**Kick-off: geared servo drive with belt pulley**

Our customer supplies drive units to builders of plasma cutting machines. They want a ready-made unit, a servomotor with gearbox and toothed pulley, that moves the gantry along a belt. Fitters exchange a pulley or motor on site with hand tools, without opening the gearbox. Plan for 400 units a year at no more than 1,100 euros each to make.

**Performance**
- Motor: 210 W at 3000 rpm, from a 230 V amplifier in the machine's cabinet. The amplifier reads a resolver and a winding thermistor.
- The machine's control is set for 31 motor turns per pulley turn and 250 mm of belt per pulley turn.
- At the pulley: 19 N m rated, 58 N m peak, 97 rpm. The belt's two strands load the shaft with 2000 N.
- Lost motion in the gearing: at most 0.1 mm, measured at the belt.
- The axis is horizontal. Nothing has to be held with the power off.

**Interfaces** (distances from the machine plate's mounting face, toward the belt)
- Plate: 90 H7 bore, eight M5 threads on a 109 mm circle.
- Bracket with an 85 mm bore, from 72 to 91 mm.
- Round-toothed belt, 10 mm pitch, 50 mm wide, its middle at 122 mm.
- The machine's own outer bearing takes the last 17 mm of a 25 mm shaft end at 168 mm, and is clamped by a recessed washer and an M8 screw in that end. Bracket and outer bearing are lined up to our shaft before they are bolted.
- Cables end in M23 plugs: six-pole power, 28 mm across, and twelve-pole signal, 26 mm across.

**Limits**
- 240 mm behind the mounting face; 130 mm wide and 145 mm high, plugs aside.
- 8.5 kg, so that one fitter can lift it.
- IP65 in metal dust, up to 40 °C, reversing all day over two shifts.

Processes and suppliers are open.

**Design reasoning**

### What the pulley asks of the motor

At 250 mm a turn the belt runs at a radius of 250/2π = 39.8 mm. So 19 N m is 480 N of pull and 58 N m is 1460 N. I allow 94% for the teeth and 0.15 N m of drag at the motor:

- rated: 19/(31 × 0.94) + 0.15 = 0.80 N m
- peak: 58/(31 × 0.94) + 0.15 = 2.1 N m

But 210 W at 3000 rpm is only 0.67 N m, which gives 15 N m at the pulley. Holding 19 N m at 97 rpm needs 250 W. I size the winding for 0.8 N m and leave the heat to a test. Before release the customer must settle whether the motor may be rated at 250 W, which his amplifier must then supply, or 15 N m continuous will do.

### Getting 31 to 1 into a short line

| Choice | At the brief's limits | Result |
|---|---|---|
| Worm gear | At about 70% it needs 19/(31 × 0.7) = 0.88 N m before drag; a 140 mm motor standing across exceeds 130 mm | Out |
| One planetary stage | The ring needs 30 times the sun's teeth: 540 for a sun of 18, or 270 mm at module 0.5 | Out |
| Two stages, both rings fixed | 31 is prime, so whole-number stages cannot multiply to it; a fractional pair such as 5.17 × 6 needs, with three even planets and unshifted teeth, a ring of 150 teeth, 75 mm at module 0.5, against 48 mm for the chosen first ring | Out |
| Two stages, first ring turning with the output | 1 + 108/18 × (1 + 96/24) = 31 exactly | Chosen |
| Belt load on the gearbox bearings alone | 2000 N × 125 mm over bearings 24 mm apart is about 10 kN on each, before their contact angle helps | Out |
| Belt load shared with the machine's bracket | The 85 mm bore takes a 45 x 85 x 19 ball bearing | Chosen |

### Teeth that fit between the bearings

The first stage has 24, 36 and 96 teeth of module 0.5. The second has 18, 45 and 108 of module 0.6, 12 mm wide. At peak the second sun carries 58/31 × 5 = 9.4 N m, or 580 N at each of three planets. Tooth bending is 580/(12 × 0.6 × 0.31) = 260 MPa, against about 300 for case-hardened 16MnCr5 loaded both ways. Flank pressure at the sun is 190 × 2.5 × √(580/(12 × 10.8) × 3.5/2.5) = 1190 MPa, against 1500. Each planet's pin takes 1160 N, against 4.5 kN for its needles.

The second ring is cut in the gear housing, between two angular contact bearings 60 x 78 x 10. Its roots lie at 66.3 mm, which leaves shoulders for the 78 mm seats. The next preferred module, 0.8, would put the roots at 88 mm, outside the seats.

### Lost motion without ground flanks

0.1 mm at the belt is 8.6 minutes of arc. Output planets thinned by 0.012 mm give 0.012/18.9 = 2.2 minutes with their sun held, and 2.2 × 7/6.2 = 2.5 at the pulley, since that sun turns 0.8 times as far as the first ring. Input planets thinned by 0.020 mm add 0.7. I estimate 1.7 more from the needles: 4.9 minutes, or 0.06 mm.

The cost aim decides how we hold this. Grinding the flanks of 2,400 planets a year is dear, so planets are hardened, then sorted by tooth thickness and bore and matched. Both rings are broached in already tempered steel and not quenched afterwards, so they stay round.

### A shaft that leaves its own screws reachable

The stub shaft bolts to the gearbox with seven M6 and a dowel on a 50 mm circle. At 9 kN each, friction holds 7 × 9000 × 0.12 × 0.025 = 190 N m. A 45 mm journal for the support bearing would reach a radius of 22.5 mm, while the screw heads reach in to 20 mm. So the bearing sits on a separate bush that goes on after the screws.

If the outer bearing carried nothing, bending where the keyway begins would be 2000 N × 25 mm / 1250 mm³ = 40 MPa. Doubled for the slot's notch, and with 21 MPa of peak torsion likewise, that is √(80² + 3 × 42²) = 108 MPa; C45 bears about 250 in reversed bending. With the gearbox taken as a pivot, the support bearing then sees 2000 × 125/84.5 = 3.0 kN and the gearbox bearings together 1.0 kN.

The key presses on the pulley with 58/0.0125 = 4.6 kN, about 37 MPa over 42 x 3 mm, against 240 at yield, so aluminium will do. A steel pulley would add 1.0 kg and use up the mass margin.

### A closed motor

Metal dust rules out a fan. The stack is 65 mm across and 35 mm long, with twelve wound teeth, ten magnets and a 0.5 mm gap. Shear in the gap at 0.8 N m is 0.8/(2π × 0.01825² × 0.035) = 11 kPa, modest for a closed motor. One ampere in 0.4 mm wire is 8 A/mm²; I estimate 18 W of copper loss.

The housing is an extrusion. A casting die would have to be paid off over 400 units a year, while a profile brings its fins and tie-rod channels with it. The four rods lie outside the sealed room.

The motor shaft is gripped by a slit hub, sleeve and clamp ring with one M4 screw of class 12.9. At 6.8 kN it holds 0.12 × 6800 × 0.011 = 9 N m, against 2.1.

### Materials and processes

| Pieces | Material | Process, and what it asks |
|---|---|---|
| Gear housing, first ring | 42CrMo4, tempered | Turned, broached, ground; the broach needs a clear way through |
| Output carrier | 42CrMo4 | Turned, milled from three sides, ground |
| Suns, planets | 16MnCr5 | Hobbed, case-hardened, ground on seats only |
| First carrier, cheek; posts | 42CrMo4; C45 | Turned; carrier and cheek reamed |
| Hub, clamp ring; sleeve | 42CrMo4; C45 | Turned, slit |
| Input housing, shields | 6061-T6 | Turned, drilled, painted with seats masked |
| Adapter plate | 6061-T6 | Milled from both faces, drilled from two edges |
| Motor housing | 6063-T6 | Extruded, sawn, turned at both ends |
| Laminations | M400-50A | Stamped; 28,000 a year carry a die |
| Coil formers | PA6-GF30 | Moulded, with 1° of draft |
| Motor shaft | 42CrMo4 | Turned, hardened under its seal, ground |
| Stub shaft, bush, bearing nut | C45 | Turned, ground |
| Pulley; its flanges | 6061-T6; S235 | Turned and milled; laser-cut and turned |
| Rear lid; gasket; access plug | 5052; NBR; brass | Laser; die-cut; turned |

Bearings, seals, needles, pins, resolver, magnets, winding material and receptacles are bought.

### Dust, oil and leads

Three lip seals, four O-rings, a lid gasket and two connector gaskets close the unit, with sealant on the adapter's faces and the oil plugs. The support bearing stands outside them and is drawn with gap shields (2Z), which fine dust passes; it must become a 6209-2RS. The hub's seal keeps the oil in the gearbox when the motor is off. Elbow receptacles send the plugs out sideways, which keeps the height down. They stand 27.7 mm apart, so plugs of 28 and 26 mm pass with 0.7 mm to spare. The resolver sits in the rear shield. There is no brake.

### Building and exchanging

1. Wind the stator, shrink it into its housing, and add rear shield, rotor and tie rods.
2. Slide the planets into the output carrier's windows, press in pins and first ring, and fit the carrier into the gear housing.
3. Add the first stage, then the input housing with its hub; fill with oil.
4. Bolt on adapter and motor, and tighten the clamp through a plugged 8 mm hole.
5. Bolt on the stub shaft, then draw on bush and pulley by the M8 end thread, so that no force crosses the gearbox bearings.

To change a motor, the fitter lifts the plug, loosens one screw and removes four M5; the new motor's face takes fresh sealant. A puller on the shaft's end takes off the pulley. Jaws would have only 3 mm behind its flange, so the puller holds by two M6 screws in tapped holes, reached through the front flange. The pulley's fit takes 13 kN at most, or 6.5 kN a screw, against 11.6 kN for class 8.8; the aluminium thread sees 6500/(π × 6 × 12/2) = 57 MPa of shear, against about 140. The machine's outer bearing comes off first, but leaves jaws at most 0.5 mm behind it: how it is drawn must be agreed with the customer. Both flanges have the holes, so they stay one part.

### Check against the brief

| Target | Verdict |
|---|---|
| 31:1, 250 mm a turn, 97 rpm | Met: 31 exactly; 25 teeth of 10 mm |
| 19 N m at 97 rpm from 210 W | Missed: 15 N m continuous; 19 N m takes 250 W, and needs a heat test |
| 58 N m peak | Teeth, clamp and key hold; motor to be tested |
| 2000 N belt load | Met with the bracket lined up: 108 of 250 MPa in the shaft, 3.0 of some 30 kN on the support bearing |
| Lost motion 0.1 mm | To be tested; 0.06 mm calculated |
| 240 mm behind the face | Met: 213.5 mm |
| 130 x 145 mm | Met: 118 x 128 mm |
| 8.5 kg | Met: 7.5 kg |
| Plate, bracket, belt, shaft end, plugs | Met: pilot 90 h7, bearing 72 to 91 mm, teeth 96 to 148.5 mm, shaft to 168 mm, plugs 0.7 mm apart |
| Exchange on site | Motor: met, the gearbox stays shut. Pulley: to be tested with its puller holes, since a puller's jaws have only 3 mm between its flange and the support bearing; the outer bearing's removal is open |
| IP65; 40 °C, two shifts | To be tested, once the support bearing has contact seals |
| 1,100 euros | Not costed, so quotes must be gathered; served by unground flanks, broached rings and the extruded housing |

Weak spots still open: backlash rests on careful sorting, whose classes must be set; the shaft runs in line with three supports, so poor alignment loads the gearbox, and the offset allowed must be worked out; and the rear receptacle clears the rear shield by only 0.3 mm, so the housing's length is held to 0.1 mm, and its receptacle holes, now free by 0.3 mm, need a closer tolerance too.

design.py (build123d, millimetres) builds the pieces and their assembly, and ends with product, the parts list, where each made piece names the folder of its shop programs. Its other words: bodies: what moves as one, the first standing still; joins: how the copies of a body hold; joints: a tree, each at 0 in the pose drawn; couples: gears, screws, belts and cables; cables: drawn only; order: each copy with the way it comes from, and how far; show: about six seconds of the product at work; stands: false if it is held, hung or bolted down; mounted: what a wall, door or bench holds; part_of: the larger machine; yearly: how many are made in a year; spec: the ratings, loads, sizes and flows of such a product; drives: what moves each axis; tools: tool points with their payload; tolerances: datums, sizes and fits that matter, by piece. Part 1 of 3:

FILE: design.py
"""Geared servo drive: brushless servomotor, two-stage planetary gearbox (31 : 1), stub shaft and belt pulley.

Every piece has its axis along its own z, which points toward the pulley.
A station (..._AT) is a distance along that axis from the gearbox's mounting face.
"""
import math
from collections import namedtuple

from build123d import *


class Round(float):
    """A corner's radius in a section, where a plain number is a chamfer."""


Bearing = namedtuple("Bearing", "bore od width ball balls")
Seal = namedtuple("Seal", "bore od width")
Needles = namedtuple("Needles", "bore od width needles")
Circlip = namedtuple("Circlip", "groove slot t lug back hole gap")
Stage = namedtuple("Stage", "module sun planet ring width backlash pin pin_l needles bore washer recess")
Tapped = namedtuple("Tapped", "d depth")

# ---------------------------------------------------------------- standard parts and fits
PITCH = {3: 0.5, 4: 0.7, 5: 0.8, 6: 1, 8: 1.25}  # metric coarse threads
CLEAR = {3: 3.4, 4: 4.5, 5: 5.5, 6: 6.6}  # ISO 273 clearance holes
CAP_HEAD = {3: (5.5, 2.5), 4: (7, 3), 5: (8.5, 4), 6: (10, 5)}  # ISO 4762 head and key
DRILL_POINT = 140
PILOT_PLAY, LEAD = 0.04, 0.5  # off a spigot, and the usual lead-in
EDGE_BREAK = 0.3  # on the milled outlines that a hand meets
CLOSE_PLAY = 0.02  # at the pilots that line the motor up with the hub, in the clamp's three slip fits, and round the resolver
PRESS = 0.03  # off the seat of a pin; onto the tips of the output sun's spline
LIGHT_PRESS = 0.01  # onto a bearing's journal; off an output bearing's seat
CUP_PRESS = 0.015  # off a needle cup's seat: N6, since the cup takes its size from the seat
RACE_UNDER = 0.005  # off the raceway of a bare needle cage, whose needles are sold in grades from 0 to 0.007 under size
RING_CORD, RING_SLOT, RING_SINK = 1.5, 2.15, 2.4  # O-rings on spigots: cord, groove width, depth on diameter

MAIN_BEARING = Bearing(60, 78, 10, 4.5, 28)  # 71812, with both shoulders drawn on each race
HUB_BEARING = Bearing(17, 35, 10, 4.8, 10)  # 6003
FRONT_BEARING = Bearing(12, 32, 10, 5.6, 7)  # 6201
REAR_BEARING = Bearing(12, 28, 8, 4.4, 8)  # 6001
SUPPORT_BEARING = Bearing(45, 85, 19, 12, 10)  # 6209
OUTPUT_SEAL = Seal(63, 80, 7)  # DIN 3760; seals are drawn as they sit, and are sold 0.2 over their bore
DIMPLE_PCD, DIMPLES, DIMPLE_D, SEAL_RILL_D, SEAL_MARK = 75, 12, 1, 70, 0.4  # moulded into its face
HUB_SEAL = Seal(20, 35, 7)
MOTOR_SEAL = Seal(12, 22, 7)
HUB_BORE_CLIP = Circlip(37, 1.6, 1.5, 5.4, 3.4, 2.5, 6.8)  # DIN 472 35 x 1.5
HUB_CLIP = Circlip(16.2, 1.1, 1, 3.8, 2.3, 1.7, 3.3)  # DIN 471 17 x 1
MOTOR_BORE_CLIP = Circlip(33.7, 1.3, 1.2, 5.4, 3.2, 2.5, 6.6)  # DIN 472 32 x 1.2
MOTOR_CLIP = Circlip(11.5, 1.1, 1, 3.3, 1.8, 1.7, 3.3)  # DIN 471 12 x 1
WAVE_OD, WAVE_ID, WAVE_T, WAVE_HIGH = 27.6, 23, 0.3, 1.4  # 3.4 high when free

# ---------------------------------------------------------------- gearing
# The input ring turns with the output, so the ratio is 1 + 108 / 18 x (1 + 96 / 24) = 31.
# The backlash comes off the planets: 3.2 minutes of arc at the output, and 1.7 more from the play of the needles.
# The output planets' needles run straight in their ground bores, graded for 0.004 of play; the input planets' run in drawn cups
# After hardening, planets are sorted by tooth thickness and bore, and are matched to ring, sun and pins, in place of grinding their flanks
# Both rings are broached in tempered steel of 30 HRC and never quenched, so they stay round; their flanks see 480 MPa at peak, and bear 700
# An output mesh bears 0.018 of radial error; its pins take 0.01 and the ring's run-out 0.005. The first carrier floats with the output sun.
INPUT = Stage(0.5, 24, 36, 96, 8, 0.02, 6, 16, Needles(6, 10, 8, 12), 10 - CUP_PRESS, 12, 0)
OUTPUT = Stage(0.6, 18, 45, 108, 12, 0.012, 8, 24, Needles(8, 11, 10, 15), 11 - RACE_UNDER, 14, 0.5)  # its washers lie in recesses of the planets
PIN_LEAD, RECESS_PLAY, PULL_THREAD = 0.3, 0.3, Tapped(5, 8)  # at a pin's hole; round a washer; in an output pin
PLANETS, PRESSURE_ANGLE = 3, 20
WASHER_T, FLOAT = 0.5, 0.1  # thrust washers, and the end play on each side of a planet
CARRIER_RATIO = OUTPUT.ring / OUTPUT.sun  # of the first carrier, against the output
RATIO = 1 + CARRIER_RATIO * (1 + INPUT.ring / INPUT.sun)
OUTPUT_ANGLE = 157  # where the keyway stands
CARRIER_ANGLE = OUTPUT_ANGLE * (1 + CARRIER_RATIO)


def orbit(stage):
    """The planets' distance from the axis."""
    return stage.module * (stage.sun + stage.planet) / 2


def tip_d(stage, teeth):
    return stage.module * (teeth + 2)


def ring_bore(stage):
    return stage.module * (stage.ring - 2)


def planet_room(stage):
    """The gap between a carrier's two cheeks."""
    return stage.width + 2 * (WASHER_T + FLOAT)


# ---------------------------------------------------------------- gear housing (z = 0: mounting face)
FLANGE_D, FLANGE_T = 118, 7
MOUNT_PCD, MOUNT_HOLES = 109, 8
PILOT_D, PILOT_L = 90, 10  # h7, enters the machine's plate
PILOT_RELIEF = (89.4, 0, 1.5)  # a groove: diameter, start, width
NOSE_D, NOSE_FROM, NOSE_END = 84, 13.5, 22
BODY_D = 95
JOINT_AT = -24.5
FRONT_SEAT, REAR_SEAT = 4, -10  # the output bearings' shoulders
SEAT_RELIEF_D, SEAT_RELIEF = 73, 0.5  # clears the inner rings
SEAT_D, SEAL_AT = MAIN_BEARING.od - LIGHT_PRESS, NOSE_END - OUTPUT_SEAL.width
BODY_PCD, BODY_THREAD = 86, Tapped(4, 7.5)
GEAR_HOUSING = [
    (SEAT_D, JOINT_AT, LEAD), (BODY_D, JOINT_AT, 0.3), (BODY_D, -FLANGE_T, Round(0.8)), (FLANGE_D, -FLANGE_T, 0.6),
    (FLANGE_D, 0, 0.6), (PILOT_D, 0), (PILOT_D, PILOT_L), (NOSE_D, NOSE_FROM), (NOSE_D, NOSE_END, 1),
    (OUTPUT_SEAL.od, NOSE_END, 0.4), (OUTPUT_SEAL.od, SEAL_AT), (SEAT_D, SEAL_AT, 0.3), (SEAT_D, FRONT_SEAT),
    (SEAT_RELIEF_D, FRONT_SEAT), (SEAT_RELIEF_D - 2, FRONT_SEAT - SEAT_RELIEF), (ring_bore(OUTPUT), FRONT_SEAT - SEAT_RELIEF, 0.3),
    (ring_bore(OUTPUT), REAR_SEAT + SEAT_RELIEF, 0.3), (SEAT_RELIEF_D - 2, REAR_SEAT + SEAT_RELIEF), (SEAT_RELIEF_D, REAR_SEAT),
    (SEAT_D, REAR_SEAT)]

# ---------------------------------------------------------------- output carrier (z = 0: mounting face)
OUTPUT_FACE = 29  # ISO 9409-1-50-7-M6
OUTPUT_PCD, OUTPUT_PLACES, OUTPUT_THREAD = 50, 8, Tapped(6, 12)
OUTPUT_BOLTS = [360 / OUTPUT_PLACES * k for k in range(OUTPUT_PLACES) if k != OUTPUT_PLACES // 2]  # the dowel takes the last place
CENTRE_D, CENTRE_DEPTH = 31.5, 6
DOWEL_D, DOWEL_L, DOWEL_DEPTH, DOWEL_PRESS = 6, 12, 9, 0.02  # tighter than the standard's H7, so that the dowel stays in
PLANET_AT = (FRONT_SEAT + REAR_SEAT) / 2  # the middle of the output stage
WINDOW_W, WINDOW_R, WINDOW_FLOOR = 33, 3.2, 4.5
CAGE_BORE, CAGE_BACK, CAGE_FLOOR = 20, -16, 5
DISC_ROOM_D, RING_SEAT, CARRIER_END = 49, -20.5, -30.5
RING_OD, RING_W, RING_PRESS = 54, 9.5, 0.08  # holds 42 N m at the least, against 8 at peak
RING_SHRINK = 0.04  # what that press takes off the teeth's diameter; they are broached so much larger
# The nut's lip is tightened to 30 N m against the carrier's end. Its nose is ground to measure, and sets the bearings 0.015 tight: 500 N
NUT_PITCH, NUT_OD, NUT_NOSE_D, NUT_LIP_D, NUT_LIP_T, NUT_LEAD = 1, 68, 65.5, 52, 3, 0.3  # M60 x 1
NUT_SLOTS, NUT_SLOT_W, NUT_SLOT_DEPTH = 4, 6, 1.5  # for a pin spanner
NUT_AT = REAR_SEAT - MAIN_BEARING.width
NUT_SEAT = CARRIER_END - NUT_AT
NUT_W = NUT_LIP_T - NUT_SEAT
NUT_RELIEF, NUT_RUN_OUT = (58.5, NUT_AT - 1.5, 2), (60.5, NUT_SEAT, 2.65)  # the thread's ends on the carrier and in the nut
MAIN_JOURNAL = MAIN_BEARING.bore + LIGHT_PRESS
OUTPUT_CARRIER = [
    (RING_OD, CARRIER_END, LEAD), (MAIN_BEARING.bore, CARRIER_END, 0.7), (MAIN_BEARING.bore, NUT_RELIEF[1] + 0.5),
    (MAIN_JOURNAL, NUT_RELIEF[1] + 1.5), (MAIN_JOURNAL, FRONT_SEAT + MAIN_BEARING.width),
    (OUTPUT_SEAL.bore, FRONT_SEAT + MAIN_BEARING.width), (OUTPUT_SEAL.bore, OUTPUT_FACE, 0.8), (CENTRE_D, OUTPUT_FACE, LEAD),
    (CENTRE_D, OUTPUT_FACE - CENTRE_DEPTH), (0, OUTPUT_FACE - CENTRE_DEPTH), (0, CAGE_FLOOR), (CAGE_BORE, CAGE_FLOOR),
    (CAGE_BORE, CAGE_BACK, 0.3), (DISC_ROOM_D, CAGE_BACK), (DISC_ROOM_D, RING_SEAT), (RING_OD, RING_SEAT)]
BEARING_NUT = [  # z = 0: the face that bears
    (NUT_LIP_D, -NUT_W, 0.3), (NUT_OD, -NUT_W, 0.4), (NUT_OD, -1.5), (NUT_NOSE_D, 0), (MAIN_BEARING.bore, 0, NUT_LEAD),
    (MAIN_BEARING.bore, NUT_SEAT), (NUT_LIP_D, NUT_SEAT, 0.3)]
INPUT_RING = [  # z = 0: its seat
    (ring_bore(INPUT), -RING_W, 0.3), (RING_OD + RING_PRESS, -RING_W, 0.3), (RING_OD + RING_PRESS, 0, 0.6), (ring_bore(INPUT), 0, 0.3)]

# ---------------------------------------------------------------- first carrier (z = 0: the face toward its planets)
DISC_D, DISC_T, CHEEK_T, CHEEK_BORE = 42, 4, 3, 13.6
DISC_AT = CAGE_BACK - WASHER_T - FLOAT - DISC_T
DISC_WASHER_OD = 28  # a shim, chosen at assembly for the carrier's end play
OUTPUT_SUN_W, SPLINE_D, SPLINE_L = 13, 11, 10.5  # the sun's teeth run on, topped, as a spline in the carrier
SPLINE_BORE = OUTPUT.module * (OUTPUT.sun - 2)
SPLINE_RADII = (SPLINE_BORE / 2 - 0.1, SPLINE_D / 2)
OUTPUT_SUN_AT = PLANET_AT - OUTPUT_SUN_W / 2
CHEEK_AT = DISC_AT - planet_room(INPUT)
INPUT_SUN_W, INPUT_SHANK_D, INPUT_SHANK_L, SUN_PRESS = 12, 10, 13, 0.02  # holds 10 N m at the least, against 2 at peak
SUN_WASHER_OD, SUN_WASHER_T = 16, 1
INPUT_SUN_AT = CHEEK_AT - CHEEK_T - FLOAT
FIRST_CARRIER = [
    (SPLINE_BORE, 0, 0.3), (DISC_D, 0, 0.3), (DISC_D, DISC_T, 0.3), (CAGE_BORE - 2 * FLOAT, DISC_T),
    (CAGE_BORE - 2 * FLOAT, OUTPUT_SUN_AT - DISC_AT, LEAD), (SPLINE_BORE, OUTPUT_SUN_AT - DISC_AT, LEAD)]
CARRIER_CHEEK = [(CHEEK_BORE, -CHEEK_T, 0.2), (DISC_D, -CHEEK_T, 0.3), (DISC_D, 0, 0.3), (CHEEK_BORE, 0, 0.2)]
POST_D, POST_SPIGOT_L, POST_L = 9, 2.8, planet_room(INPUT)  # three posts between the planets; carrier and cheek are pressed home on their shoulders
CARRIER_POST = [
    (0, -POST_SPIGOT_L), (INPUT.pin, -POST_SPIGOT_L, 0.3), (INPUT.pin, 0), (POST_D, 0, 0.2), (POST_D, POST_L, 0.2), (INPUT.pin, POST_L),
    (INPUT.pin, POST_L + POST_SPIGOT_L, 0.3), (0, POST_L + POST_SPIGOT_L)]


def sun_blank(stage, width, shank, length):
    """z = 0 is the shoulder where the full teeth meet the shank."""
    tip = tip_d(stage, stage.sun)
    return [(0, -length), (shank, -length, LEAD), (shank, 0), (tip, 0), (tip, width, 0.4), (0, width)]


def planet_blank(stage):
    tip, half, bore = tip_d(stage, stage.planet), stage.width / 2, stage.bore
    floor, room = half - stage.recess, stage.washer + RECESS_PLAY
    side = [(tip, half, 0.3), *([(room, half), (room, floor)] if stage.recess else []), (bore, floor, 0.3)]
    return [(d, -z, *broken) for d, z, *broken in side[::-1]] + side


INPUT_SUN = sun_blank(INPUT, INPUT_SUN_W, INPUT_SHANK_D + SUN_PRESS, INPUT_SHANK_L)
OUTPUT_SUN = sun_blank(OUTPUT, OUTPUT_SUN_W, SPLINE_D + PRESS, SPLINE_L)

# ---------------------------------------------------------------- input housing (z = 0: joint with the gear housing)
INPUT_BODY_L = 19
NECK_D, NECK_END, NECK_PILOT_D, NECK_PILOT_L = 70, -35.5, 64, 5
SPIGOT_D, SPIGOT_L, OIL_ROOM_D, OIL_ROOM_FLOOR = SEAT_D - CLOSE_PLAY, 4, 72, -11
HUB_SEAT, HUB_WEB, HUB_WEB_D = -24.5, 1.5, 30
OIL_PLUG_Z, OIL_PLUG_ANGLES, OIL_PLUG_PROUD = -6.5, (0, 90, 180), 0.8
OIL_PLUG_D, OIL_PLUG_PITCH, OIL_PLUG_L = 8, 1, 8  # DIN 906 M8 x 1
NECK_PCD, NECK_THREAD = 51, Tapped(4, 11.5)
INPUT_HOUSING = [
    (HUB_SEAL.od, NECK_END, 0.8), (NECK_PILOT_D - CLOSE_PLAY, NECK_END, LEAD), (NECK_PILOT_D - CLOSE_PLAY, NECK_END + NECK_PILOT_L),
    (NECK_D, NECK_END + NECK_PILOT_L, 0.3), (NECK_D, -INPUT_BODY_L, Round(2)),
    (BODY_D, -INPUT_BODY_L, Round(1.2)), (BODY_D, 0, 0.3), (SPIGOT_D, 0), (SPIGOT_D, SPIGOT_L, LEAD),
    (OIL_ROOM_D, SPIGOT_L, 0.3), (OIL_ROOM_D, OIL_ROOM_FLOOR), (HUB_BEARING.od, OIL_ROOM_FLOOR, LEAD), (HUB_BEARING.od, HUB_SEAT),
    (HUB_WEB_D, HUB_SEAT), (HUB_WEB_D, HUB_SEAT - HUB_WEB), (HUB_SEAL.od, HUB_SEAT - HUB_WEB)]
INPUT_HOUSING_RING = (MAIN_BEARING.od - RING_SINK, 0, RING_SLOT)
INPUT_HOUSING_CLIP = (HUB_BORE_CLIP.groove, HUB_SEAT + HUB_BEARING.width, HUB_BORE_CLIP.slot)

# ---------------------------------------------------------------- clamping hub (z = 0: its bearing's shoulder)
HUB_AT = JOINT_AT + HUB_SEAT
HUB_NOSE = INPUT_SUN_AT - SUN_WASHER_T - HUB_AT
HUB_BORE, HUB_CLAMP_D, HUB_COLLAR, HUB_END, HUB_FLOOR = 13, 16, -9.5, -21, -1
HUB_WALL = 2  # between its two bores, which keeps the oil in
SLIT_W, SLIT_L, CLAMP_OD, CLAMP_W, CLAMP_Z = 1.5, 11, 33, 9, -16
CLAMP_OFFSET, CLAMP_HEAD_SEAT, CLAMP_HEAD_D = 11, 6, 7.5
# A spring pin in the ring reaches through hub and sleeve: it keeps all three captive, with their slits in line
CLAMP_PIN_D, CLAMP_PIN_L, CLAMP_PIN_WALL, CLAMP_PIN_SLOT = 3, 10, 0.6, 0.36  # ISO 8752
CLAMP_PIN_HOLE, CLAMP_SPOT_D, CLAMP_SPOT_DEPTH = 3.2, 6, 0.7  # the pin is driven flush with a spot face
SHAFT_END_D, SHAFT_END_L = 11, 22
SLEEVE_L = HUB_FLOOR - HUB_END
CLAMP_AT = HUB_AT + CLAMP_Z
CLAMP_SEAT_D, SLEEVE_OD, SLEEVE_BORE = HUB_CLAMP_D - CLOSE_PLAY, HUB_BORE - CLOSE_PLAY, SHAFT_END_D + CLOSE_PLAY
CLAMPING_HUB = [  # the pressed sun swells the journal by 0.012, which is the bearing's fit
    (HUB_BORE, HUB_END, 0.3), (CLAMP_SEAT_D, HUB_END, 0.4), (CLAMP_SEAT_D, HUB_COLLAR), (HUB_SEAL.bore, HUB_COLLAR, LEAD),
    (HUB_SEAL.bore, 0, LEAD), (HUB_BEARING.bore, 0), (HUB_BEARING.bore, HUB_NOSE, LEAD), (INPUT_SHANK_D, HUB_NOSE, LEAD),
    (INPUT_SHANK_D, HUB_FLOOR + HUB_WALL, Round(0.6)), (0, HUB_FLOOR + HUB_WALL), (0, HUB_FLOOR), (HUB_BORE, HUB_FLOOR, Round(0.6))]
HUB_GROOVE = (HUB_CLIP.groove, HUB_BEARING.width, HUB_CLIP.slot)
SLEEVE = [(SLEEVE_BORE, -SLEEVE_L, 0.4), (SLEEVE_OD, -SLEEVE_L, 0.3), (SLEEVE_OD, 0, 0.4), (SLEEVE_BORE, 0, 0.3)]
CLAMP_RING = [(HUB_CLAMP_D, -CLAMP_W / 2, LEAD), (CLAMP_OD, -CLAMP_W / 2, 0.4), (CLAMP_OD, CLAMP_W / 2, 0.4), (HUB_CLAMP_D, CLAMP_W / 2, LEAD)]

# ---------------------------------------------------------------- adapter plate (z = 0: motor face)
ADAPTER_W, ADAPTER_T, ADAPTER_CORNER, ADAPTER_EDGE = 80, 15, 4, 0.4
ADAPTER_RECESS, ADAPTER_BORE, COLLAR_L = 1.5, 40, 3  # recess and collar hold the neck's pilot over 3.5
COLLAR_END = ADAPTER_T + COLLAR_L
MOTOR_AT = JOINT_AT + NECK_END + ADAPTER_RECESS - ADAPTER_T
MOTOR_PILOT_D, MOTOR_PILOT_L, MOTOR_PILOT_DEPTH = 60, 2.5, 3
MOTOR_PCD, MOTOR_THREAD = 90, Tapped(5, 9.5)
NECK_HEAD_D, NECK_HEAD_SEAT = 8, 7.5
ACCESS_D, ACCESS_Z = 8, CLAMP_AT - MOTOR_AT
HANGER_DEPTH = 12  # the open hole opposite the plug is blind, so the clamp's room stays shut; the plate hangs by it for painting
PLUG_HEAD_D, PLUG_HEAD_T = 9.5, 1
PLUG_D, PLUG_L, PLUG_CORD = ACCESS_D - 0.1, 5, 1  # an O-ring holds it, so that a blade under its head lifts it out
PLUG_RING = (ACCESS_D - 1.6 * PLUG_CORD, -3.5, 1.5)
ACCESS_PLUG = [(0, -PLUG_L), (PLUG_D, -PLUG_L, LEAD), (PLUG_D, 0), (PLUG_HEAD_D, 0, 0.2), (PLUG_HEAD_D, PLUG_HEAD_T, 0.4), (0, PLUG_HEAD_T)]
RING_LEAD_ANGLE, PLUG_LEAD_L = 15, 1.2  # the O-ring's lead-in to ISO 3601-2, under the plug's head
RING_LEAD_SLOPE = 2 * math.tan(math.radians(RING_LEAD_ANGLE))  # on diameter
ACCESS_MOUTH = [  # z = 0: the plate's side
    (0, -PLUG_L), (ACCESS_D, -PLUG_L), (ACCESS_D, -PLUG_LEAD_L, Round(2)), (ACCESS_D + RING_LEAD_SLOPE * PLUG_LEAD_L, 0, Round(0.2)), (PLUG_HEAD_D, 0),
    (PLUG_HEAD_D, PLUG_HEAD_T), (0, PLUG_HEAD_T)]
LABEL_T, GEAR_LABEL, GEAR_LABEL_X = 0.2, (40, 12), -6
MOTOR_LABEL, MOTOR_LABEL_AT = (20, 53), -158.5

# ---------------------------------------------------------------- motor housing (z = 0: its front end)
MOTOR_FLANGE_W, MOTOR_FLANGE_T, MOTOR_FLANGE_R = 75, 8, 4.5
CASE_AT, CASE_L = MOTOR_AT - MOTOR_FLANGE_T, 120
CASE_FLAT, CASE_D, CASE_CORNER = 35, 72.5, 0.6
ROD_PCD, ROD_ANGLE, ROD_L = 77, 30, 130
CHANNEL_W, RIB_T, RIB_R, FIN_R = 4.6, 2.2, 41.5, 45
FOOT = 37.5
FOOT_SLOT_W, FOOT_SLOT_X = 5.5, 30.5
WAIST_D, WAIST_L, WAIST_CONE = 69.5, 18.5, 22  # turned down, to clear the flange's screws
CASE_BORE, STATOR_D, STATOR_SEAT, REAR_BORE, REAR_BORE_L = 56, 65, -58.5, 57, 37
COIL_ROOM_D, COIL_ROOM_L, COIL_ROOM_R = 61, 9, 1  # it ends ahead of the power receptacle's screw holes
SOCKET_W, SOCKET_ROOM = 25, 0.3  # a receptacle's flange, and the rear one's room to the rear shield
SIGNAL_AT = CASE_AT - CASE_L + SOCKET_ROOM + SOCKET_W / 2
POWER_AT = -161
LEAD_HOLE_D, SOCKET_HOLES = 14, 19.8  # for an M23 flange receptacle, whose screw holes are blind
SLEEVING_T, POWER_SLEEVE_L, SIGNAL_SLEEVE_L = 0.5, 6, 10  # lines the leads' holes
CASE_BORES = [
    (STATOR_D + 2 * LEAD, 0), (STATOR_D, -LEAD), (STATOR_D, STATOR_SEAT), (COIL_ROOM_D, STATOR_SEAT),
    (COIL_ROOM_D, STATOR_SEAT - COIL_ROOM_L, Round(COIL_ROOM_R)), (CASE_BORE, STATOR_SEAT - COIL_ROOM_L),
    (CASE_BORE, REAR_BORE_L - CASE_L), (REAR_BORE, REAR_BORE_L - CASE_L), (REAR_BORE, LEAD - CASE_L), (REAR_BORE + 2 * LEAD, -CASE_L)]

# ---------------------------------------------------------------- front shield (z = 0: motor face)
FRONT_SHOULDER, SHIELD_END = -7.5, -21.5
CLIP_ROOM_D, CLIP_ROOM_L, SEAL_STOP_D = 27, 2, 20
FRONT_BEARING_Z = FRONT_SHOULDER - FRONT_BEARING.width
# The seal's sprung lip faces the gearbox; both lips run, packed with grease, on the hardened end of the shaft's journal
MOTOR_SEAL_Z, LAND_END = MOTOR_PILOT_L - MOTOR_SEAL.width, MOTOR_PILOT_L + LEAD
FRONT_SHIELD_D = 110  # the bar, before the square is milled
FRONT_SHIELD = [
    (FRONT_BEARING.od, SHIELD_END, LEAD), (STATOR_D - PILOT_PLAY, SHIELD_END, 0.8), (STATOR_D - PILOT_PLAY, -MOTOR_FLANGE_T),
    (FRONT_SHIELD_D, -MOTOR_FLANGE_T), (FRONT_SHIELD_D, 0), (MOTOR_PILOT_D - CLOSE_PLAY, 0),
    (MOTOR_PILOT_D - CLOSE_PLAY, MOTOR_PILOT_L, LEAD), (MOTOR_SEAL.od, MOTOR_PILOT_L, LEAD), (MOTOR_SEAL.od, MOTOR_SEAL_Z),
    (SEAL_STOP_D, MOTOR_SEAL_Z), (SEAL_STOP_D, FRONT_SHOULDER + CLIP_ROOM_L), (CLIP_ROOM_D, FRONT_SHOULDER + CLIP_ROOM_L),
    (CLIP_ROOM_D, FRONT_SHOULDER), (FRONT_BEARING.od, FRONT_SHOULDER)]
FRONT_SHIELD_RING = (STATOR_D - RING_SINK, -MOTOR_FLANGE_T - RING_SLOT, RING_SLOT)
FRONT_SHIELD_CLIP = (MOTOR_BORE_CLIP.groove, FRONT_BEARING_Z - MOTOR_BORE_CLIP.slot, MOTOR_BORE_CLIP.slot)

# ---------------------------------------------------------------- rear shield (z = 0: the housing's rear end)
REAR_AT = CASE_AT - CASE_L
REAR_FLANGE_D, REAR_FLANGE_T, EAR_R, EAR_BLEND = 73, 4, 4.2, 3.5
REAR_L, CUP_D, CUP_FLOOR, REAR_WEB_D = 36, 51, 21, 22
REAR_SPIGOT_L, REAR_BOSS_D = 29, 36  # the spigot ends short of the power leads' hole; the earth lead lies round the boss
REAR_SEAT_D = REAR_BEARING.od + 0.01  # the bearing slides in it under its wave washer
RESOLVER_D, RESOLVER_BODY_D, RESOLVER_L, RESOLVER_RIM = 36.8, 34, 16, 4  # size 15
RESOLVER_BORE, RESOLVER_ROTOR_D, RESOLVER_GAP, RESOLVER_SEAT = 9.52, 20, 0.3, 24.5
CLEAT_PCD, CLEAT_D, CLEAT_T, CLEAT_ANGLE, SMALL_THREAD = 42.6, 7.5, 1.5, 30, Tapped(3, 6)
CLEAT_Z = CUP_FLOOR - FLOAT  # its heel stands clear, so that its toe bears
CLEAT_STEP = CLEAT_Z - (RESOLVER_SEAT - RESOLVER_RIM)
EARTH_XY = (22, 0)  # its lug points along the bore's wall
LEAD_SLOT_W, LEAD_SLOT_FROM, LEAD_SLOT_FLOOR, LEAD_SLOT_R = 18, 5, 20, 5.5  # open to the front, so the shield slides past the signal leads
LUG_T, LUG_L, LUG_BARREL_D, LOCK_WASHER_T = 0.8, 9, 3, 0.4
LID_D, LID_T, LID_PCD, LID_SEAT = 69, 3, 61, -6  # the lid bears on metal, outside its gasket
GASKET_D, GASKET_T, GASKET_ROOM_D, SQUEEZED = 55.8, 1, 56, 0.8  # flat gaskets are squeezed to 0.8 of their thickness
GASKET_SEAT = LID_SEAT + SQUEEZED * GASKET_T
REAR_SHIELD_D = 90  # the bar, before the ears are milled
REAR_FLOOR = REAR_L - REAR_BEARING.width - WAVE_HIGH
REAR_SHIELD = [
    (CUP_D, GASKET_SEAT, 0.2), (GASKET_ROOM_D, GASKET_SEAT), (GASKET_ROOM_D, LID_SEAT), (LID_D, LID_SEAT, 0.3), (LID_D, -REAR_FLANGE_T),
    (REAR_SHIELD_D, -REAR_FLANGE_T), (REAR_SHIELD_D, 0), (REAR_BORE - PILOT_PLAY, 0),
    (REAR_BORE - PILOT_PLAY, REAR_SPIGOT_L, 0.8), (REAR_BOSS_D, REAR_SPIGOT_L, Round(LEAD)), (REAR_BOSS_D, REAR_L, 0.8),
    (REAR_SEAT_D, REAR_L, LEAD), (REAR_SEAT_D, REAR_FLOOR), (REAR_WEB_D, REAR_FLOOR), (REAR_WEB_D, RESOLVER_SEAT),
    (RESOLVER_D + CLOSE_PLAY, RESOLVER_SEAT), (RESOLVER_D + CLOSE_PLAY, CUP_FLOOR, 0.3), (CUP_D, CUP_FLOOR)]
REAR_SHIELD_RING = (REAR_BORE - RING_SINK, 1, RING_SLOT)

# ---------------------------------------------------------------- stator and rotor
SLOTS, POLES, SHEET_T, SHEETS = 12, 10, 0.5, 70
STACK_L, STACK_AT = SHEETS * SHEET_T, CASE_AT + STATOR_SEAT
SHRINK, STATOR_BORE, AIR_GAP = 0.1, 37, 0.5  # the shrink fit still holds 30 N m at 90 C
SEAMS, SEAM_R = 3, 1  # grooves behind the teeth take the welds of the stack
TOOTH_W, SLOT_FROM, SLOT_TO, SLOT_MOUTH, SLOT_R, LINER_T = 5, 20, 27, 2.2, 0.5, 0.25
PEG_PCD, PEG_HOLE, PEG_D, PEG_L, PEGS = 58.2, 2.2, 1.8, 2, 3
FORMER_OD, FORMER_ID, FORMER_T, FORMER_H, FORMER_LIP_W, DRAFT = 59.4, 37.4, 2.5, 6, 7, 1  # its floor keeps the end turns 2.5 from the iron
FORMER_BASE_D, FORMER_WALL, FORMER_LIP_T = 60.6, 1.5, 1.2
# A wedge folded to a T shuts each slot's mouth and parts its two coils; the way from wire to iron between wedge and liner is 3.5
WEDGE_T, WEDGE_PAST = 0.2, 1.5
LINK_R, LINK_D, LINK_GAP = 23.5, 4, 12  # the laced coil links and star point, and the angle that they leave open
LINK_Z = -FORMER_T - 4.5
# The thermistor lies between two coils' end turns, in a sleeve that is the second insulation for it and its leads
SENSOR_ANGLE, SENSOR_Z, SENSOR_D, SENSOR_L, SENSOR_SLEEVE_L = 105, -FORMER_T - 2, 3, 5, 30
SENSOR_SLEEVE_D = SENSOR_D + 2 * SLEEVING_T
CORE_D, BANDAGE_T, BOND, MAGNET_ARC = 30, 0.3, 0.05, 35.5  # the magnets butt with a line of glue, and so space themselves
CORE_Z = STACK_AT - MOTOR_AT
SHAFT_D, CORE_LIP_D, CORE_LIP_L = 16, 31.5, 1.5
REAR_SHOULDER, RESOLVER_Z = REAR_AT + REAR_L - MOTOR_AT, REAR_AT + RESOLVER_SEAT - MOTOR_AT
TAIL_D, TAIL_FROM, TAIL_END = 8, RESOLVER_Z - 13.5, RESOLVER_Z - 22  # M8
MOTOR_JOURNAL = FRONT_BEARING.bore + LIGHT_PRESS
RESOLVER_JOURNAL = RESOLVER_BORE - 0.01
MOTOR_SHAFT = [  # z = 0: motor face
    (0, TAIL_END), (TAIL_D, TAIL_END, 0.9), (TAIL_D, TAIL_FROM), (RESOLVER_JOURNAL, TAIL_FROM, 0.3), (RESOLVER_JOURNAL, RESOLVER_Z),
    (MOTOR_JOURNAL, RESOLVER_Z, 0.3), (MOTOR_JOURNAL, REAR_SHOULDER), (SHAFT_D, REAR_SHOULDER, 0.3),
    (SHAFT_D, CORE_Z - CORE_LIP_L, Round(2)), (CORE_LIP_D, CORE_Z - CORE_LIP_L, 0.3), (CORE_LIP_D, CORE_Z), (CORE_D, CORE_Z),
    (CORE_D, CORE_Z + STACK_L, LEAD), (SHAFT_D, CORE_Z + STACK_L, Round(2)), (SHAFT_D, FRONT_BEARING_Z, 0.3), (MOTOR_JOURNAL, FRONT_BEARING_Z),
    (MOTOR_JOURNAL, LAND_END - 1), (SHAFT_END_D, LAND_END), (SHAFT_END_D, SHAFT_END_L, LEAD), (0, SHAFT_END_L)]
SHAFT_GROOVE = (MOTOR_CLIP.groove, FRONT_SHOULDER, MOTOR_CLIP.slot)
TAIL_RELIEF = (6.3, TAIL_FROM - 2.15, 2.15)

# ---------------------------------------------------------------- M23 elbow receptacles (z = 0: flange, mouth toward +x)
SOCKET_BASE_T, SOCKET_COLUMN, SOCKET_H, SOCKET_AXIS = 2.5, 22, 32, 22
SOCKET_FLUTE_D, SOCKET_RELIEF_D, SOCKET_THREAD_D, SOCKET_MOUTH_D = 11, 6, 23, 19.4
SOCKET_BORE, SOCKET_THROAT, SOCKET_GASKET_T = 16, 12.6, 0.5
SOCKET_SEAT = CASE_FLAT + SQUEEZED * SOCKET_GASKET_T
POWER_REACH, SIGNAL_REACH, SOCKET_NOSE_L, INSERT_FROM, INSERT_SUNK = 34, 32, 14, 14, 9
POWER_PINS = [(0, 0)] + [(5 * math.cos(math.radians(a)), 5 * math.sin(math.radians(a))) for a in range(0, 360, 72)]
SIGNAL_PINS = [(r * math.cos(math.radians(a)), r * math.sin(math.radians(a))) for r, step in ((5.5, 40), (2, 120)) for a in range(0, 360, step)]
POWER_PIN_D, SIGNAL_PIN_D, PIN_FROM, PIN_SUNK = 2, 1, 13, 1.2

# ---------------------------------------------------------------- stub shaft (z = 0: output face) and pulley (z = 0: its hub's rear)
STUB_FLANGE_D, STUB_FLANGE_T, STUB_NECK_D, STUB_PILOT_L = 62, 8, 35, 5
BUSH_BORE, BUSH_COLLAR_D, BUSH_COLLAR_L = 30, 52, 3  # the bearing sits on a bush, which goes on after the flange screws
SUPPORT_Z, STUB_D, STUB_L = 43, 25, 139
STUB_THREAD = Tapped(8, 16)  # takes the fitting spindle, and then the end washer that clamps the machine's outer bearing and the pulley
SPACER_OD, SPACER_T = 55, 3
PULLEY_Z = SUPPORT_Z + SUPPORT_BEARING.width + SPACER_T
SUPPORT_END, STUB_ROOT_R = PULLEY_Z - 1, 1
KEY_W, KEY_H, KEY_L, KEY_SUNK, KEYWAY_DEPTH = 8, 7, 50, 4, 3.3  # DIN 6885 A
PULLEY_TEETH, PULLEY_OD, PULLEY_ROOT_D, GROOVE_R = 25, 77.7, 71.6, 5.1  # round grooves, for a round-toothed belt of 10 mm pitch, 50 wide
PULLEY_HUB_D, PULLEY_W = 35, 52.5
PULLER_PCD, PULLER_HOLES, PULLER_ANGLE, PULLER_THREAD = 50, 2, 90, Tapped(6, 12)  # in the front face, reached through the flange; square to the key
# Bush and pulley sit lightly, and the key drives the pulley. A spindle in the end thread draws them on (6 and 7 kN, 13 at most),
# and a puller on the shaft's end draws them off, so that no force passes through the gearbox's bearings
DRAW_FIT = 0.012
RIM_D, RIM_T, FLARE_D, FLARE, STAKE = 82, 2, 78, 0.4, 0.5
BEAD_D, BEAD_W, BEAD_H, FURROW_W, FURROW_DEPTH = 34, 1.5, 0.4, 1.8, 0.7  # the stake's bead, and the furrow that its roller leaves
TEETH_FROM = RIM_T
PULLEY_L = TEETH_FROM + PULLEY_W + RIM_T
KEY_Z, PULLEY_END = PULLEY_Z + PULLEY_L / 2, PULLEY_Z + PULLEY_L
BUSH_Z, BUSH_SEAT_D, PULLEY_SEAT_D = SUPPORT_Z - BUSH_COLLAR_L, BUSH_BORE + DRAW_FIT, STUB_D + DRAW_FIT
SUPPORT_JOURNAL = SUPPORT_BEARING.bore + LIGHT_PRESS
STUB_RELIEF = (24.6, PULLEY_END + 1, 1.5)  # between the pulley's seat and the outer bearing's
STUB_SHAFT = [
    (0, -STUB_PILOT_L), (CENTRE_D - PILOT_PLAY, -STUB_PILOT_L, 0.8), (CENTRE_D - PILOT_PLAY, 0), (STUB_FLANGE_D, 0, 0.6),
    (STUB_FLANGE_D, STUB_FLANGE_T, 0.8), (STUB_NECK_D, STUB_FLANGE_T, Round(1.5)), (STUB_NECK_D, BUSH_Z, 0.3),
    (BUSH_SEAT_D, BUSH_Z, Round(STUB_ROOT_R)), (BUSH_SEAT_D, SUPPORT_END, LEAD), (PULLEY_SEAT_D, SUPPORT_END, Round(STUB_ROOT_R)),
    (PULLEY_SEAT_D, STUB_L, 1), (0, STUB_L)]
BEARING_BUSH = [  # the bearing is pressed onto it on the bench
    (BUSH_BORE, BUSH_Z, STUB_ROOT_R), (BUSH_COLLAR_D, BUSH_Z, 0.3), (BUSH_COLLAR_D, SUPPORT_Z, 0.3), (SUPPORT_JOURNAL, SUPPORT_Z),
    (SUPPORT_JOURNAL, SUPPORT_END, LEAD), (BUSH_BORE, SUPPORT_END, 0.3)]
PULLEY = [
    (STUB_D, 0, LEAD), (PULLEY_HUB_D, 0), (PULLEY_HUB_D, TEETH_FROM),
    (PULLEY_OD, TEETH_FROM), (PULLEY_OD, TEETH_FROM + PULLEY_W), (PULLEY_HUB_D, TEETH_FROM + PULLEY_W), (PULLEY_HUB_D, PULLEY_L), (STUB_D, PULLEY_L, 1)]
PULLEY_FLANGE = [  # z = 0: the face toward the belt
    (PULLEY_HUB_D + PILOT_PLAY, 0, 0.3), (FLARE_D, 0), (RIM_D, FLARE), (RIM_D, RIM_T, 0.6), (PULLEY_HUB_D + PILOT_PLAY, RIM_T, STAKE)]
BOLT_WASHER_T = 1.6


# ================================================================ sketches and cutters that pieces share
def polar(radius, angle):
    return radius * math.cos(math.radians(angle)), radius * math.sin(math.radians(angle))


def traced(corners):
    """A closed section of (diameter, z[, chamfer or Round]) as points (radius, z, signed radius of the arc that ends there)."""
    points = []
    for before, (d, z, *broken), after in zip(corners[-1:] + corners[:-1], corners, corners[1:] + corners[:1]):
        if not broken:
            points.append((d / 2, z, 0))
            continue
        here, size = Vector(d / 2, z), broken[0]
        back, on = ((Vector(p[0] / 2, p[1]) - here).normalized() for p in (before, after))
        rounded = isinstance(size, Round)
        leg = size / math.tan(math.radians(back.get_angle(on)) / 2) if rounded else size
        start, end = here + back * leg, here + on * leg
        points += [(start.X, start.Y, 0), (end.X, end.Y, math.copysign(size, back.cross(on).Z) if rounded else 0)]
    return points


def section(corners):
    """The half section of a turned piece, on the XZ plane."""
    points = traced(corners)
    with BuildSketch(Plane.XZ) as half:
        with BuildLine():
            for start, end in zip(points[-1:] + points[:-1], points):
                if end[2]:
                    RadiusArc(start[:2], end[:2], end[2])
                else:
                    Line(start[:2], end[:2])
        make_face()
    return half.sketch


def groove(size, surface):
    """The half section of a groove (diameter, start, width) in a round face of that diameter."""
    d, z, width = size
    past = surface + math.copysign(0.2, surface - d)
    return section([(d, z), (past, z), (past, z + width), (d, z + width)])


def drilled(d, depth):
    """A blind hole with its point, down from z = 0."""
    point = d / 2 / math.tan(math.radians(DRILL_POINT / 2))
    with BuildPart() as hole:
        revolve(section([(0, 0), (0, -depth - point), (d, -depth), (d, 0)]), Axis.Z)
    return hole.part


def lead_in(d, size):
    """The chamfer at a hole's mouth, down from z = 0."""
    with BuildPart() as cone:
        revolve(section([(0, 0), (0, -size - d / 2), (d + 2 * size, 0)]), Axis.Z)
    return cone.part


def access_mouth():
    """The rounded cone that leads the plug's O-ring into its hole, down from z = 0."""
    with BuildPart() as mouth:
        revolve(section(ACCESS_MOUTH), Axis.Z)
    return mouth.part


def core_hole(thread):
    """Diameter and depth of the hole that is drilled for a blind thread."""
    return round(thread.d - PITCH[thread.d] + 0.01, 1), thread.depth + 2 * PITCH[thread.d]


def tapped(thread):
    """A blind tapped hole, down from z = 0."""
    with BuildPart() as hole:
        add(drilled(*core_hole(thread)))
        Cylinder(thread.d / 2, thread.depth, align=(Align.CENTER, Align.CENTER, Align.MAX))
    return hole.part


def underside(z):
    """A face at z that looks toward -z; x stays, y is turned round."""
    return Plane((0, 0, z), x_dir=(1, 0, 0), z_dir=(0, 0, -1))


def flank(module, teeth, inner, outer, thinned, steps=4):
    """Points (radius, angle from the tooth's middle) of an involute, in so many steps from the base circle or inner to outer."""
    pitch, alpha = module * teeth / 2, math.radians(PRESSURE_ANGLE)
    base, half = pitch * math.cos(alpha), (math.pi * module / 2 - thinned) / (2 * pitch) + math.tan(alpha) - alpha
    first, last = (math.sqrt(max(r / base, 1) ** 2 - 1) for r in (inner, outer))
    rolls = [first + (last - first) * k / steps for k in range(steps + 1)]
    return [(base * math.hypot(1, t), math.degrees(half - t + math.atan(t))) for t in rolls]


def toothed(module, teeth, inner, outer, thinned=0):
    """A spur gear's outline between two radii, with a tooth on +x."""
    side, step = flank(module, teeth, inner, outer, thinned), 360 / teeth
    foot, tip, edges = side[0], side[-1], []
    for middle in (k * step for k in range(teeth)):
        for hand in (-1, 1):
            edges.append(Edge.make_three_point_arc(*(polar(r, middle + hand * a) for r, a in side[::2])))
            if foot[0] > inner + 0.01:
                edges.append(Edge.make_line(polar(inner, middle + hand * foot[1]), polar(foot[0], middle + hand * foot[1])))
        edges.append(Edge.make_line(polar(outer, middle - tip[1]), polar(outer, middle + tip[1])))
        edges.append(Edge.make_line(polar(inner, middle + foot[1]), polar(inner, middle + step - foot[1])))
    return Face(Wire(edges))


def spur(stage, teeth, thinned=0):
    pitch = stage.module * teeth / 2
    return toothed(stage.module, teeth, pitch - 1.25 * stage.module, pitch + 1.1 * stage.module, thinned)


def ring_radii(stage):
    """From just inside a ring's bore to the roots of its teeth."""
    return ring_bore(stage) / 2 - 0.1, stage.module * (stage.ring / 2 + 1.25)


def ring_gaps(stage):
    """The broach's section for a ring, with a gap on +x."""
    return toothed(stage.module, stage.ring, *ring_radii(stage))


# ================================================================ gearbox
def make_gear_housing():
    with BuildPart() as housing:
        revolve(section(GEAR_HOUSING), Axis.Z)
        revolve(groove(PILOT_RELIEF, PILOT_D), Axis.Z, mode=Mode.SUBTRACT)
        extrude(ring_gaps(OUTPUT), amount=-REAR_SEAT, both=True, mode=Mode.SUBTRACT)
        with PolarLocations(MOUNT_PCD / 2, MOUNT_HOLES):
            CounterSinkHole(CLEAR[5] / 2, CLEAR[5] / 2 + 0.4, counter_sink_angle=90)
        with Locations(underside(JOINT_AT)), PolarLocations(BODY_PCD / 2, 4, 45):
            add(tapped(BODY_THREAD), mode=Mode.SUBTRACT)
    return housing.part


def make_output_carrier():
    with BuildPart() as carrier:
        revolve(section(OUTPUT_CARRIER), Axis.Z)
        revolve(groove(NUT_RELIEF, MAIN_BEARING.bore), Axis.Z, mode=Mode.SUBTRACT)
        for k in range(PLANETS):
            with BuildSketch(radial(360 / PLANETS * k, WINDOW_FLOOR, PLANET_AT)):
                RectangleRounded(planet_room(OUTPUT), WINDOW_W, WINDOW_R)
            extrude(amount=MAIN_BEARING.bore / 2, mode=Mode.SUBTRACT)
        with Locations(underside(CAGE_BACK)), PolarLocations(orbit(OUTPUT), PLANETS):
            add(drilled(OUTPUT.pin - PRESS, OUTPUT.pin_l + 1), mode=Mode.SUBTRACT)
            add(lead_in(OUTPUT.pin - PRESS, PIN_LEAD), mode=Mode.SUBTRACT)
        with Locations(*[(*polar(OUTPUT_PCD / 2, angle), OUTPUT_FACE) for angle in OUTPUT_BOLTS]):
            add(tapped(OUTPUT_THREAD), mode=Mode.SUBTRACT)
        with Locations((-OUTPUT_PCD / 2, 0, OUTPUT_FACE)):
            add(drilled(DOWEL_D - DOWEL_PRESS, DOWEL_DEPTH), mode=Mode.SUBTRACT)
    return carrier.part


def make_bearing_nut():
    with BuildPart() as nut:
        revolve(section(BEARING_NUT), Axis.Z)
        revolve(groove(NUT_RUN_OUT, MAIN_BEARING.bore), Axis.Z, mode=Mode.SUBTRACT)
        with Locations((0, 0, -NUT_W)), PolarLocations(NUT_OD / 2, NUT_SLOTS):
            Box(NUT_OD / 2, NUT_SLOT_W, 2 * NUT_SLOT_DEPTH, mode=Mode.SUBTRACT)
    return nut.part


def make_input_ring():
    with BuildPart() as ring:
        revolve(section(INPUT_RING), Axis.Z)
        extrude(ring_gaps(INPUT), amount=2 * RING_W, both=True, mode=Mode.SUBTRACT)
    return ring.part


def gear(blank, stage, teeth, thinned=0):
    with BuildPart() as wheel:
        revolve(section(blank), Axis.Z)
        extrude(spur(stage, teeth, thinned), amount=20, both=True, mode=Mode.INTERSECT)
    return wheel.part


def make_input_sun():
    return gear(INPUT_SUN, INPUT, INPUT.sun)


def make_output_sun():
    return gear(OUTPUT_SUN, OUTPUT, OUTPUT.sun)


def make_input_planet():
    return gear(planet_blank(INPUT), INPUT, INPUT.planet, INPUT.backlash)


def make_output_planet():
    return gear(planet_blank(OUTPUT), OUTPUT, OUTPUT.planet, OUTPUT.backlash)


def pin_plate(blank, face):
    """Holes for planet pins and posts in turn, led in from that face."""
    with BuildPart() as plate:
        revolve(section(blank), Axis.Z)
        with Locations(face), PolarLocations(orbit(INPUT), 2 * PLANETS):
            Hole((INPUT.pin - PRESS) / 2)
            add(lead_in(INPUT.pin - PRESS, PIN_LEAD), mode=Mode.SUBTRACT)
    return plate.part


def make_first_carrier():
    with BuildPart() as carrier:
        add(pin_plate(FIRST_CARRIER, underside(0)))
        extrude(toothed(OUTPUT.module, OUTPUT.sun, *SPLINE_RADII), amount=2 * SPLINE_L, both=True, mode=Mode.SUBTRACT)
    return carrier.part


def make_carrier_cheek():
    return pin_plate(CARRIER_CHEEK, Plane.XY)


def make_carrier_post():
    with BuildPart() as post:
        revolve(section(CARRIER_POST), Axis.Z)
    return post.part


def radial(angle, radius, z):
    """A face on the rim at that angle, looking outward."""
    return Plane((*polar(radius, angle), z), x_dir=(0, 0, 1), z_dir=polar(1, angle))

def make_input_housing():
    with BuildPart() as housing:
        revolve(section(INPUT_HOUSING), Axis.Z)
        revolve(groove(INPUT_HOUSING_RING, SPIGOT_D), Axis.Z, mode=Mode.SUBTRACT)
        revolve(groove(INPUT_HOUSING_CLIP, HUB_BEARING.od), Axis.Z, mode=Mode.SUBTRACT)
        with PolarLocations(BODY_PCD / 2, 4, 45):
            Hole(CLEAR[4] / 2)
        with Locations(underside(NECK_END)), PolarLocations(NECK_PCD / 2, 4):
            add(tapped(NECK_THREAD), mode=Mode.SUBTRACT)
        with Locations(*[radial(angle, BODY_D / 2, OIL_PLUG_Z) for angle in OIL_PLUG_ANGLES]):
            Hole(OIL_PLUG_D / 2, depth=(BODY_D - OIL_ROOM_D) / 2 + 1)
    return housing.part


def make_clamping_hub():
    with BuildPart() as hub:
        revolve(section(CLAMPING_HUB), Axis.Z)
        revolve(groove(HUB_GROOVE, HUB_BEARING.bore), Axis.Z, mode=Mode.SUBTRACT)
        with Locations((0, 0, HUB_END)):
            Box(SLIT_W, HUB_SEAL.bore, 2 * SLIT_L, mode=Mode.SUBTRACT)
        with Locations(radial(90, HUB_CLAMP_D / 2, CLAMP_Z)):
            Hole(CLAMP_PIN_HOLE / 2, depth=HUB_CLAMP_D / 2)
    return hub.part


def make_reducing_sleeve():
    with BuildPart() as sleeve:
        revolve(section(SLEEVE), Axis.Z)
        Box(SLIT_W, HUB_BORE, 2 * SLEEVE_L, align=(Align.CENTER, Align.MAX, Align.CENTER), mode=Mode.SUBTRACT)
        with Locations(radial(90, HUB_BORE / 2, CLAMP_Z - HUB_FLOOR)):
            Hole(CLAMP_PIN_HOLE / 2, depth=HUB_BORE / 2)
    return sleeve.part


def make_clamp_ring():
    with BuildPart() as ring:
        revolve(section(CLAMP_RING), Axis.Z)
        Box(SLIT_W, CLAMP_OD, CLAMP_W, align=(Align.CENTER, Align.MAX, Align.CENTER), mode=Mode.SUBTRACT)
        with Locations(Plane((-CLAMP_OD / 2, -CLAMP_OFFSET, 0), z_dir=(-1, 0, 0))):
            CounterBoreHole(CLEAR[4] / 2, CLAMP_HEAD_D / 2, CLAMP_OD / 2 - CLAMP_HEAD_SEAT, depth=CLAMP_OD / 2)
            Hole(2, depth=CLAMP_OD)  # M4 beyond the slit
        with Locations(radial(90, CLAMP_OD / 2, 0)):
            CounterBoreHole(CLAMP_PIN_D / 2, CLAMP_SPOT_D / 2, CLAMP_SPOT_DEPTH, depth=CLAMP_OD / 2)
    return ring.part


def adapter_outline():
    with BuildSketch() as outline:
        Rectangle(ADAPTER_W, ADAPTER_W)
        chamfer(outline.vertices(), ADAPTER_CORNER)
    return outline.sketch


def make_adapter_plate():
    with BuildPart() as plate:
        extrude(adapter_outline(), amount=ADAPTER_T)
        chamfer(plate.edges().filter_by(Plane.XY), ADAPTER_EDGE)
        revolve(section([(0, ADAPTER_T), (NECK_D, ADAPTER_T), (NECK_D, COLLAR_END, ADAPTER_EDGE), (0, COLLAR_END)]), Axis.Z)
        revolve(section([
            (0, 0), (MOTOR_PILOT_D + 2 * LEAD, 0), (MOTOR_PILOT_D, LEAD), (MOTOR_PILOT_D, MOTOR_PILOT_DEPTH), (ADAPTER_BORE, MOTOR_PILOT_DEPTH),
            (ADAPTER_BORE, ADAPTER_T - ADAPTER_RECESS), (NECK_PILOT_D, ADAPTER_T - ADAPTER_RECESS), (NECK_PILOT_D, COLLAR_END - LEAD),
            (NECK_PILOT_D + 2 * LEAD, COLLAR_END), (0, COLLAR_END)]), Axis.Z, mode=Mode.SUBTRACT)
        with Locations(underside(0)):
            with PolarLocations(NECK_PCD / 2, 4):
                CounterBoreHole(CLEAR[4] / 2, NECK_HEAD_D / 2, NECK_HEAD_SEAT)
            with PolarLocations(MOTOR_PCD / 2, 4, 45):
                add(tapped(MOTOR_THREAD), mode=Mode.SUBTRACT)
        with Locations(Plane((-ADAPTER_W / 2, -CLAMP_OFFSET, ACCESS_Z), z_dir=(-1, 0, 0))):  # the way to the clamp screw
            Hole(ACCESS_D / 2, depth=ADAPTER_W / 2 - ACCESS_D)
            add(access_mouth(), mode=Mode.SUBTRACT)
        with Locations(Plane((ADAPTER_W / 2, CLAMP_OFFSET, ACCESS_Z), z_dir=(1, 0, 0))):
            add(drilled(ACCESS_D, HANGER_DEPTH), mode=Mode.SUBTRACT)
    return plate.part


def make_access_plug():
    with BuildPart() as plug:
        revolve(section(ACCESS_PLUG), Axis.Z)
        revolve(groove(PLUG_RING, PLUG_D), Axis.Z, mode=Mode.SUBTRACT)
    return plug.part


# ================================================================ motor
def case_profile():
    """The extrusion: four flats, eight channels between ribs and fins, and two hollow feet."""
    near, far = CHANNEL_W / 2, CHANNEL_W / 2 + RIB_T
    sin, cos = math.sin(math.radians(ROD_ANGLE)), math.cos(math.radians(ROD_ANGLE))

    def foot(offset, size):
        root = (CASE_BORE / 2 * cos - offset * sin, CASE_BORE / 2 * sin + offset * cos)
        top = (size, (size * sin + offset) / cos)
        return [(x, -y) for x, y in (root[::-1], top[::-1], (size, size), top, root)]

    with BuildSketch() as profile:
        Polygon(*foot(near, FOOT), align=None)
        Polygon(*foot(far, FOOT - RIB_T), align=None, mode=Mode.SUBTRACT)
        with Locations((FOOT_SLOT_X, -FOOT)):
            Rectangle(FOOT_SLOT_W, 3 * RIB_T, mode=Mode.SUBTRACT)
        mirror(about=Plane.YZ)
        Circle(CASE_D / 2)
        with PolarLocations(CASE_FLAT, 4):
            Rectangle(2 * RIB_T, 2 * (CASE_FLAT * sin - far) / cos, align=(Align.MIN, Align.CENTER), mode=Mode.SUBTRACT)
            Rectangle(2 * RIB_T, 2 * (CASE_FLAT * sin - far + 1) / cos, align=(Align.MAX, Align.CENTER))
        for quarter in range(0, 360, 90):
            for hand in (-1, 1):
                with Locations(Rot(0, 0, quarter + hand * ROD_ANGLE)):
                    with Locations((RIB_R, -hand * (near + far) / 2)):
                        Rectangle(RIB_R - CASE_BORE / 2, RIB_T, align=(Align.MAX, Align.CENTER))
                    if math.sin(math.radians(quarter + hand * ROD_ANGLE)) > 0:
                        with Locations((FIN_R, hand * (near + far) / 2)):
                            Rectangle(FIN_R - CASE_BORE / 2, RIB_T, align=(Align.MAX, Align.CENTER))
                    with Locations((ROD_PCD / 2 + CHANNEL_W, 0)):
                        SlotCenterToCenter(2 * CHANNEL_W, CHANNEL_W, mode=Mode.SUBTRACT)
        corners = [v for v in profile.vertices() if math.hypot(v.X, v.Y) > RIB_R - 1]
        fillet(corners, CASE_CORNER)
        Circle(CASE_BORE / 2, mode=Mode.SUBTRACT)
    return profile.sketch


def make_motor_housing():
    with BuildPart() as case:
        extrude(case_profile(), amount=-CASE_L)
        outside = WAIST_D + 2 * WAIST_CONE
        revolve(section([(WAIST_D, 0), (WAIST_D, -WAIST_L), (outside, -WAIST_L - WAIST_CONE), (outside, 0)]), Axis.Z, mode=Mode.SUBTRACT)
        revolve(section([(0, 0), *CASE_BORES, (0, -CASE_L)]), Axis.Z, mode=Mode.SUBTRACT)
        with Locations(*[radial(90, CASE_FLAT, at - CASE_AT) for at in (POWER_AT, SIGNAL_AT)]):
            Hole(LEAD_HOLE_D / 2, depth=12)
            with GridLocations(SOCKET_HOLES, SOCKET_HOLES, 2, 2):
                add(tapped(SMALL_THREAD), mode=Mode.SUBTRACT)
    return case.part


def rim_edges(part, levels, beyond):
    """The edges of a flange's two faces that lie outside that diameter."""
    flat = part.edges().filter_by(Plane.XY)
    return [e for e in flat if any(abs((e @ 0.5).Z - z) < 0.01 for z in levels) and math.hypot((e @ 0.5).X, (e @ 0.5).Y) > beyond / 2]


def motor_flange_outline():
    with BuildSketch() as outline:
        RectangleRounded(MOTOR_FLANGE_W, MOTOR_FLANGE_W, MOTOR_FLANGE_R)
    return outline.sketch


def make_front_shield():
    with BuildPart() as shield:
        revolve(section(FRONT_SHIELD), Axis.Z)
        revolve(groove(FRONT_SHIELD_RING, STATOR_D), Axis.Z, mode=Mode.SUBTRACT)
        revolve(groove(FRONT_SHIELD_CLIP, FRONT_BEARING.od), Axis.Z, mode=Mode.SUBTRACT)
        extrude(motor_flange_outline(), amount=-2 * SHIELD_END, both=True, mode=Mode.INTERSECT)
        chamfer(rim_edges(shield, (-MOTOR_FLANGE_T, 0), WAIST_D), EDGE_BREAK)
        with PolarLocations(MOTOR_PCD / 2, 4, 45):
            Hole(CLEAR[5] / 2)
        with PolarLocations(ROD_PCD / 2, 4, ROD_ANGLE):
            Hole(2)  # M4
    return shield.part


def rear_flange_outline():
    with BuildSketch() as outline:
        Circle(REAR_FLANGE_D / 2)
        with PolarLocations(ROD_PCD / 2, 4, ROD_ANGLE):
            Circle(EAR_R)
        fillet([v for v in outline.vertices() if abs(math.hypot(v.X, v.Y) - REAR_FLANGE_D / 2) < 0.01 and abs(v.Y) > 1], EAR_BLEND)
    return outline.sketch
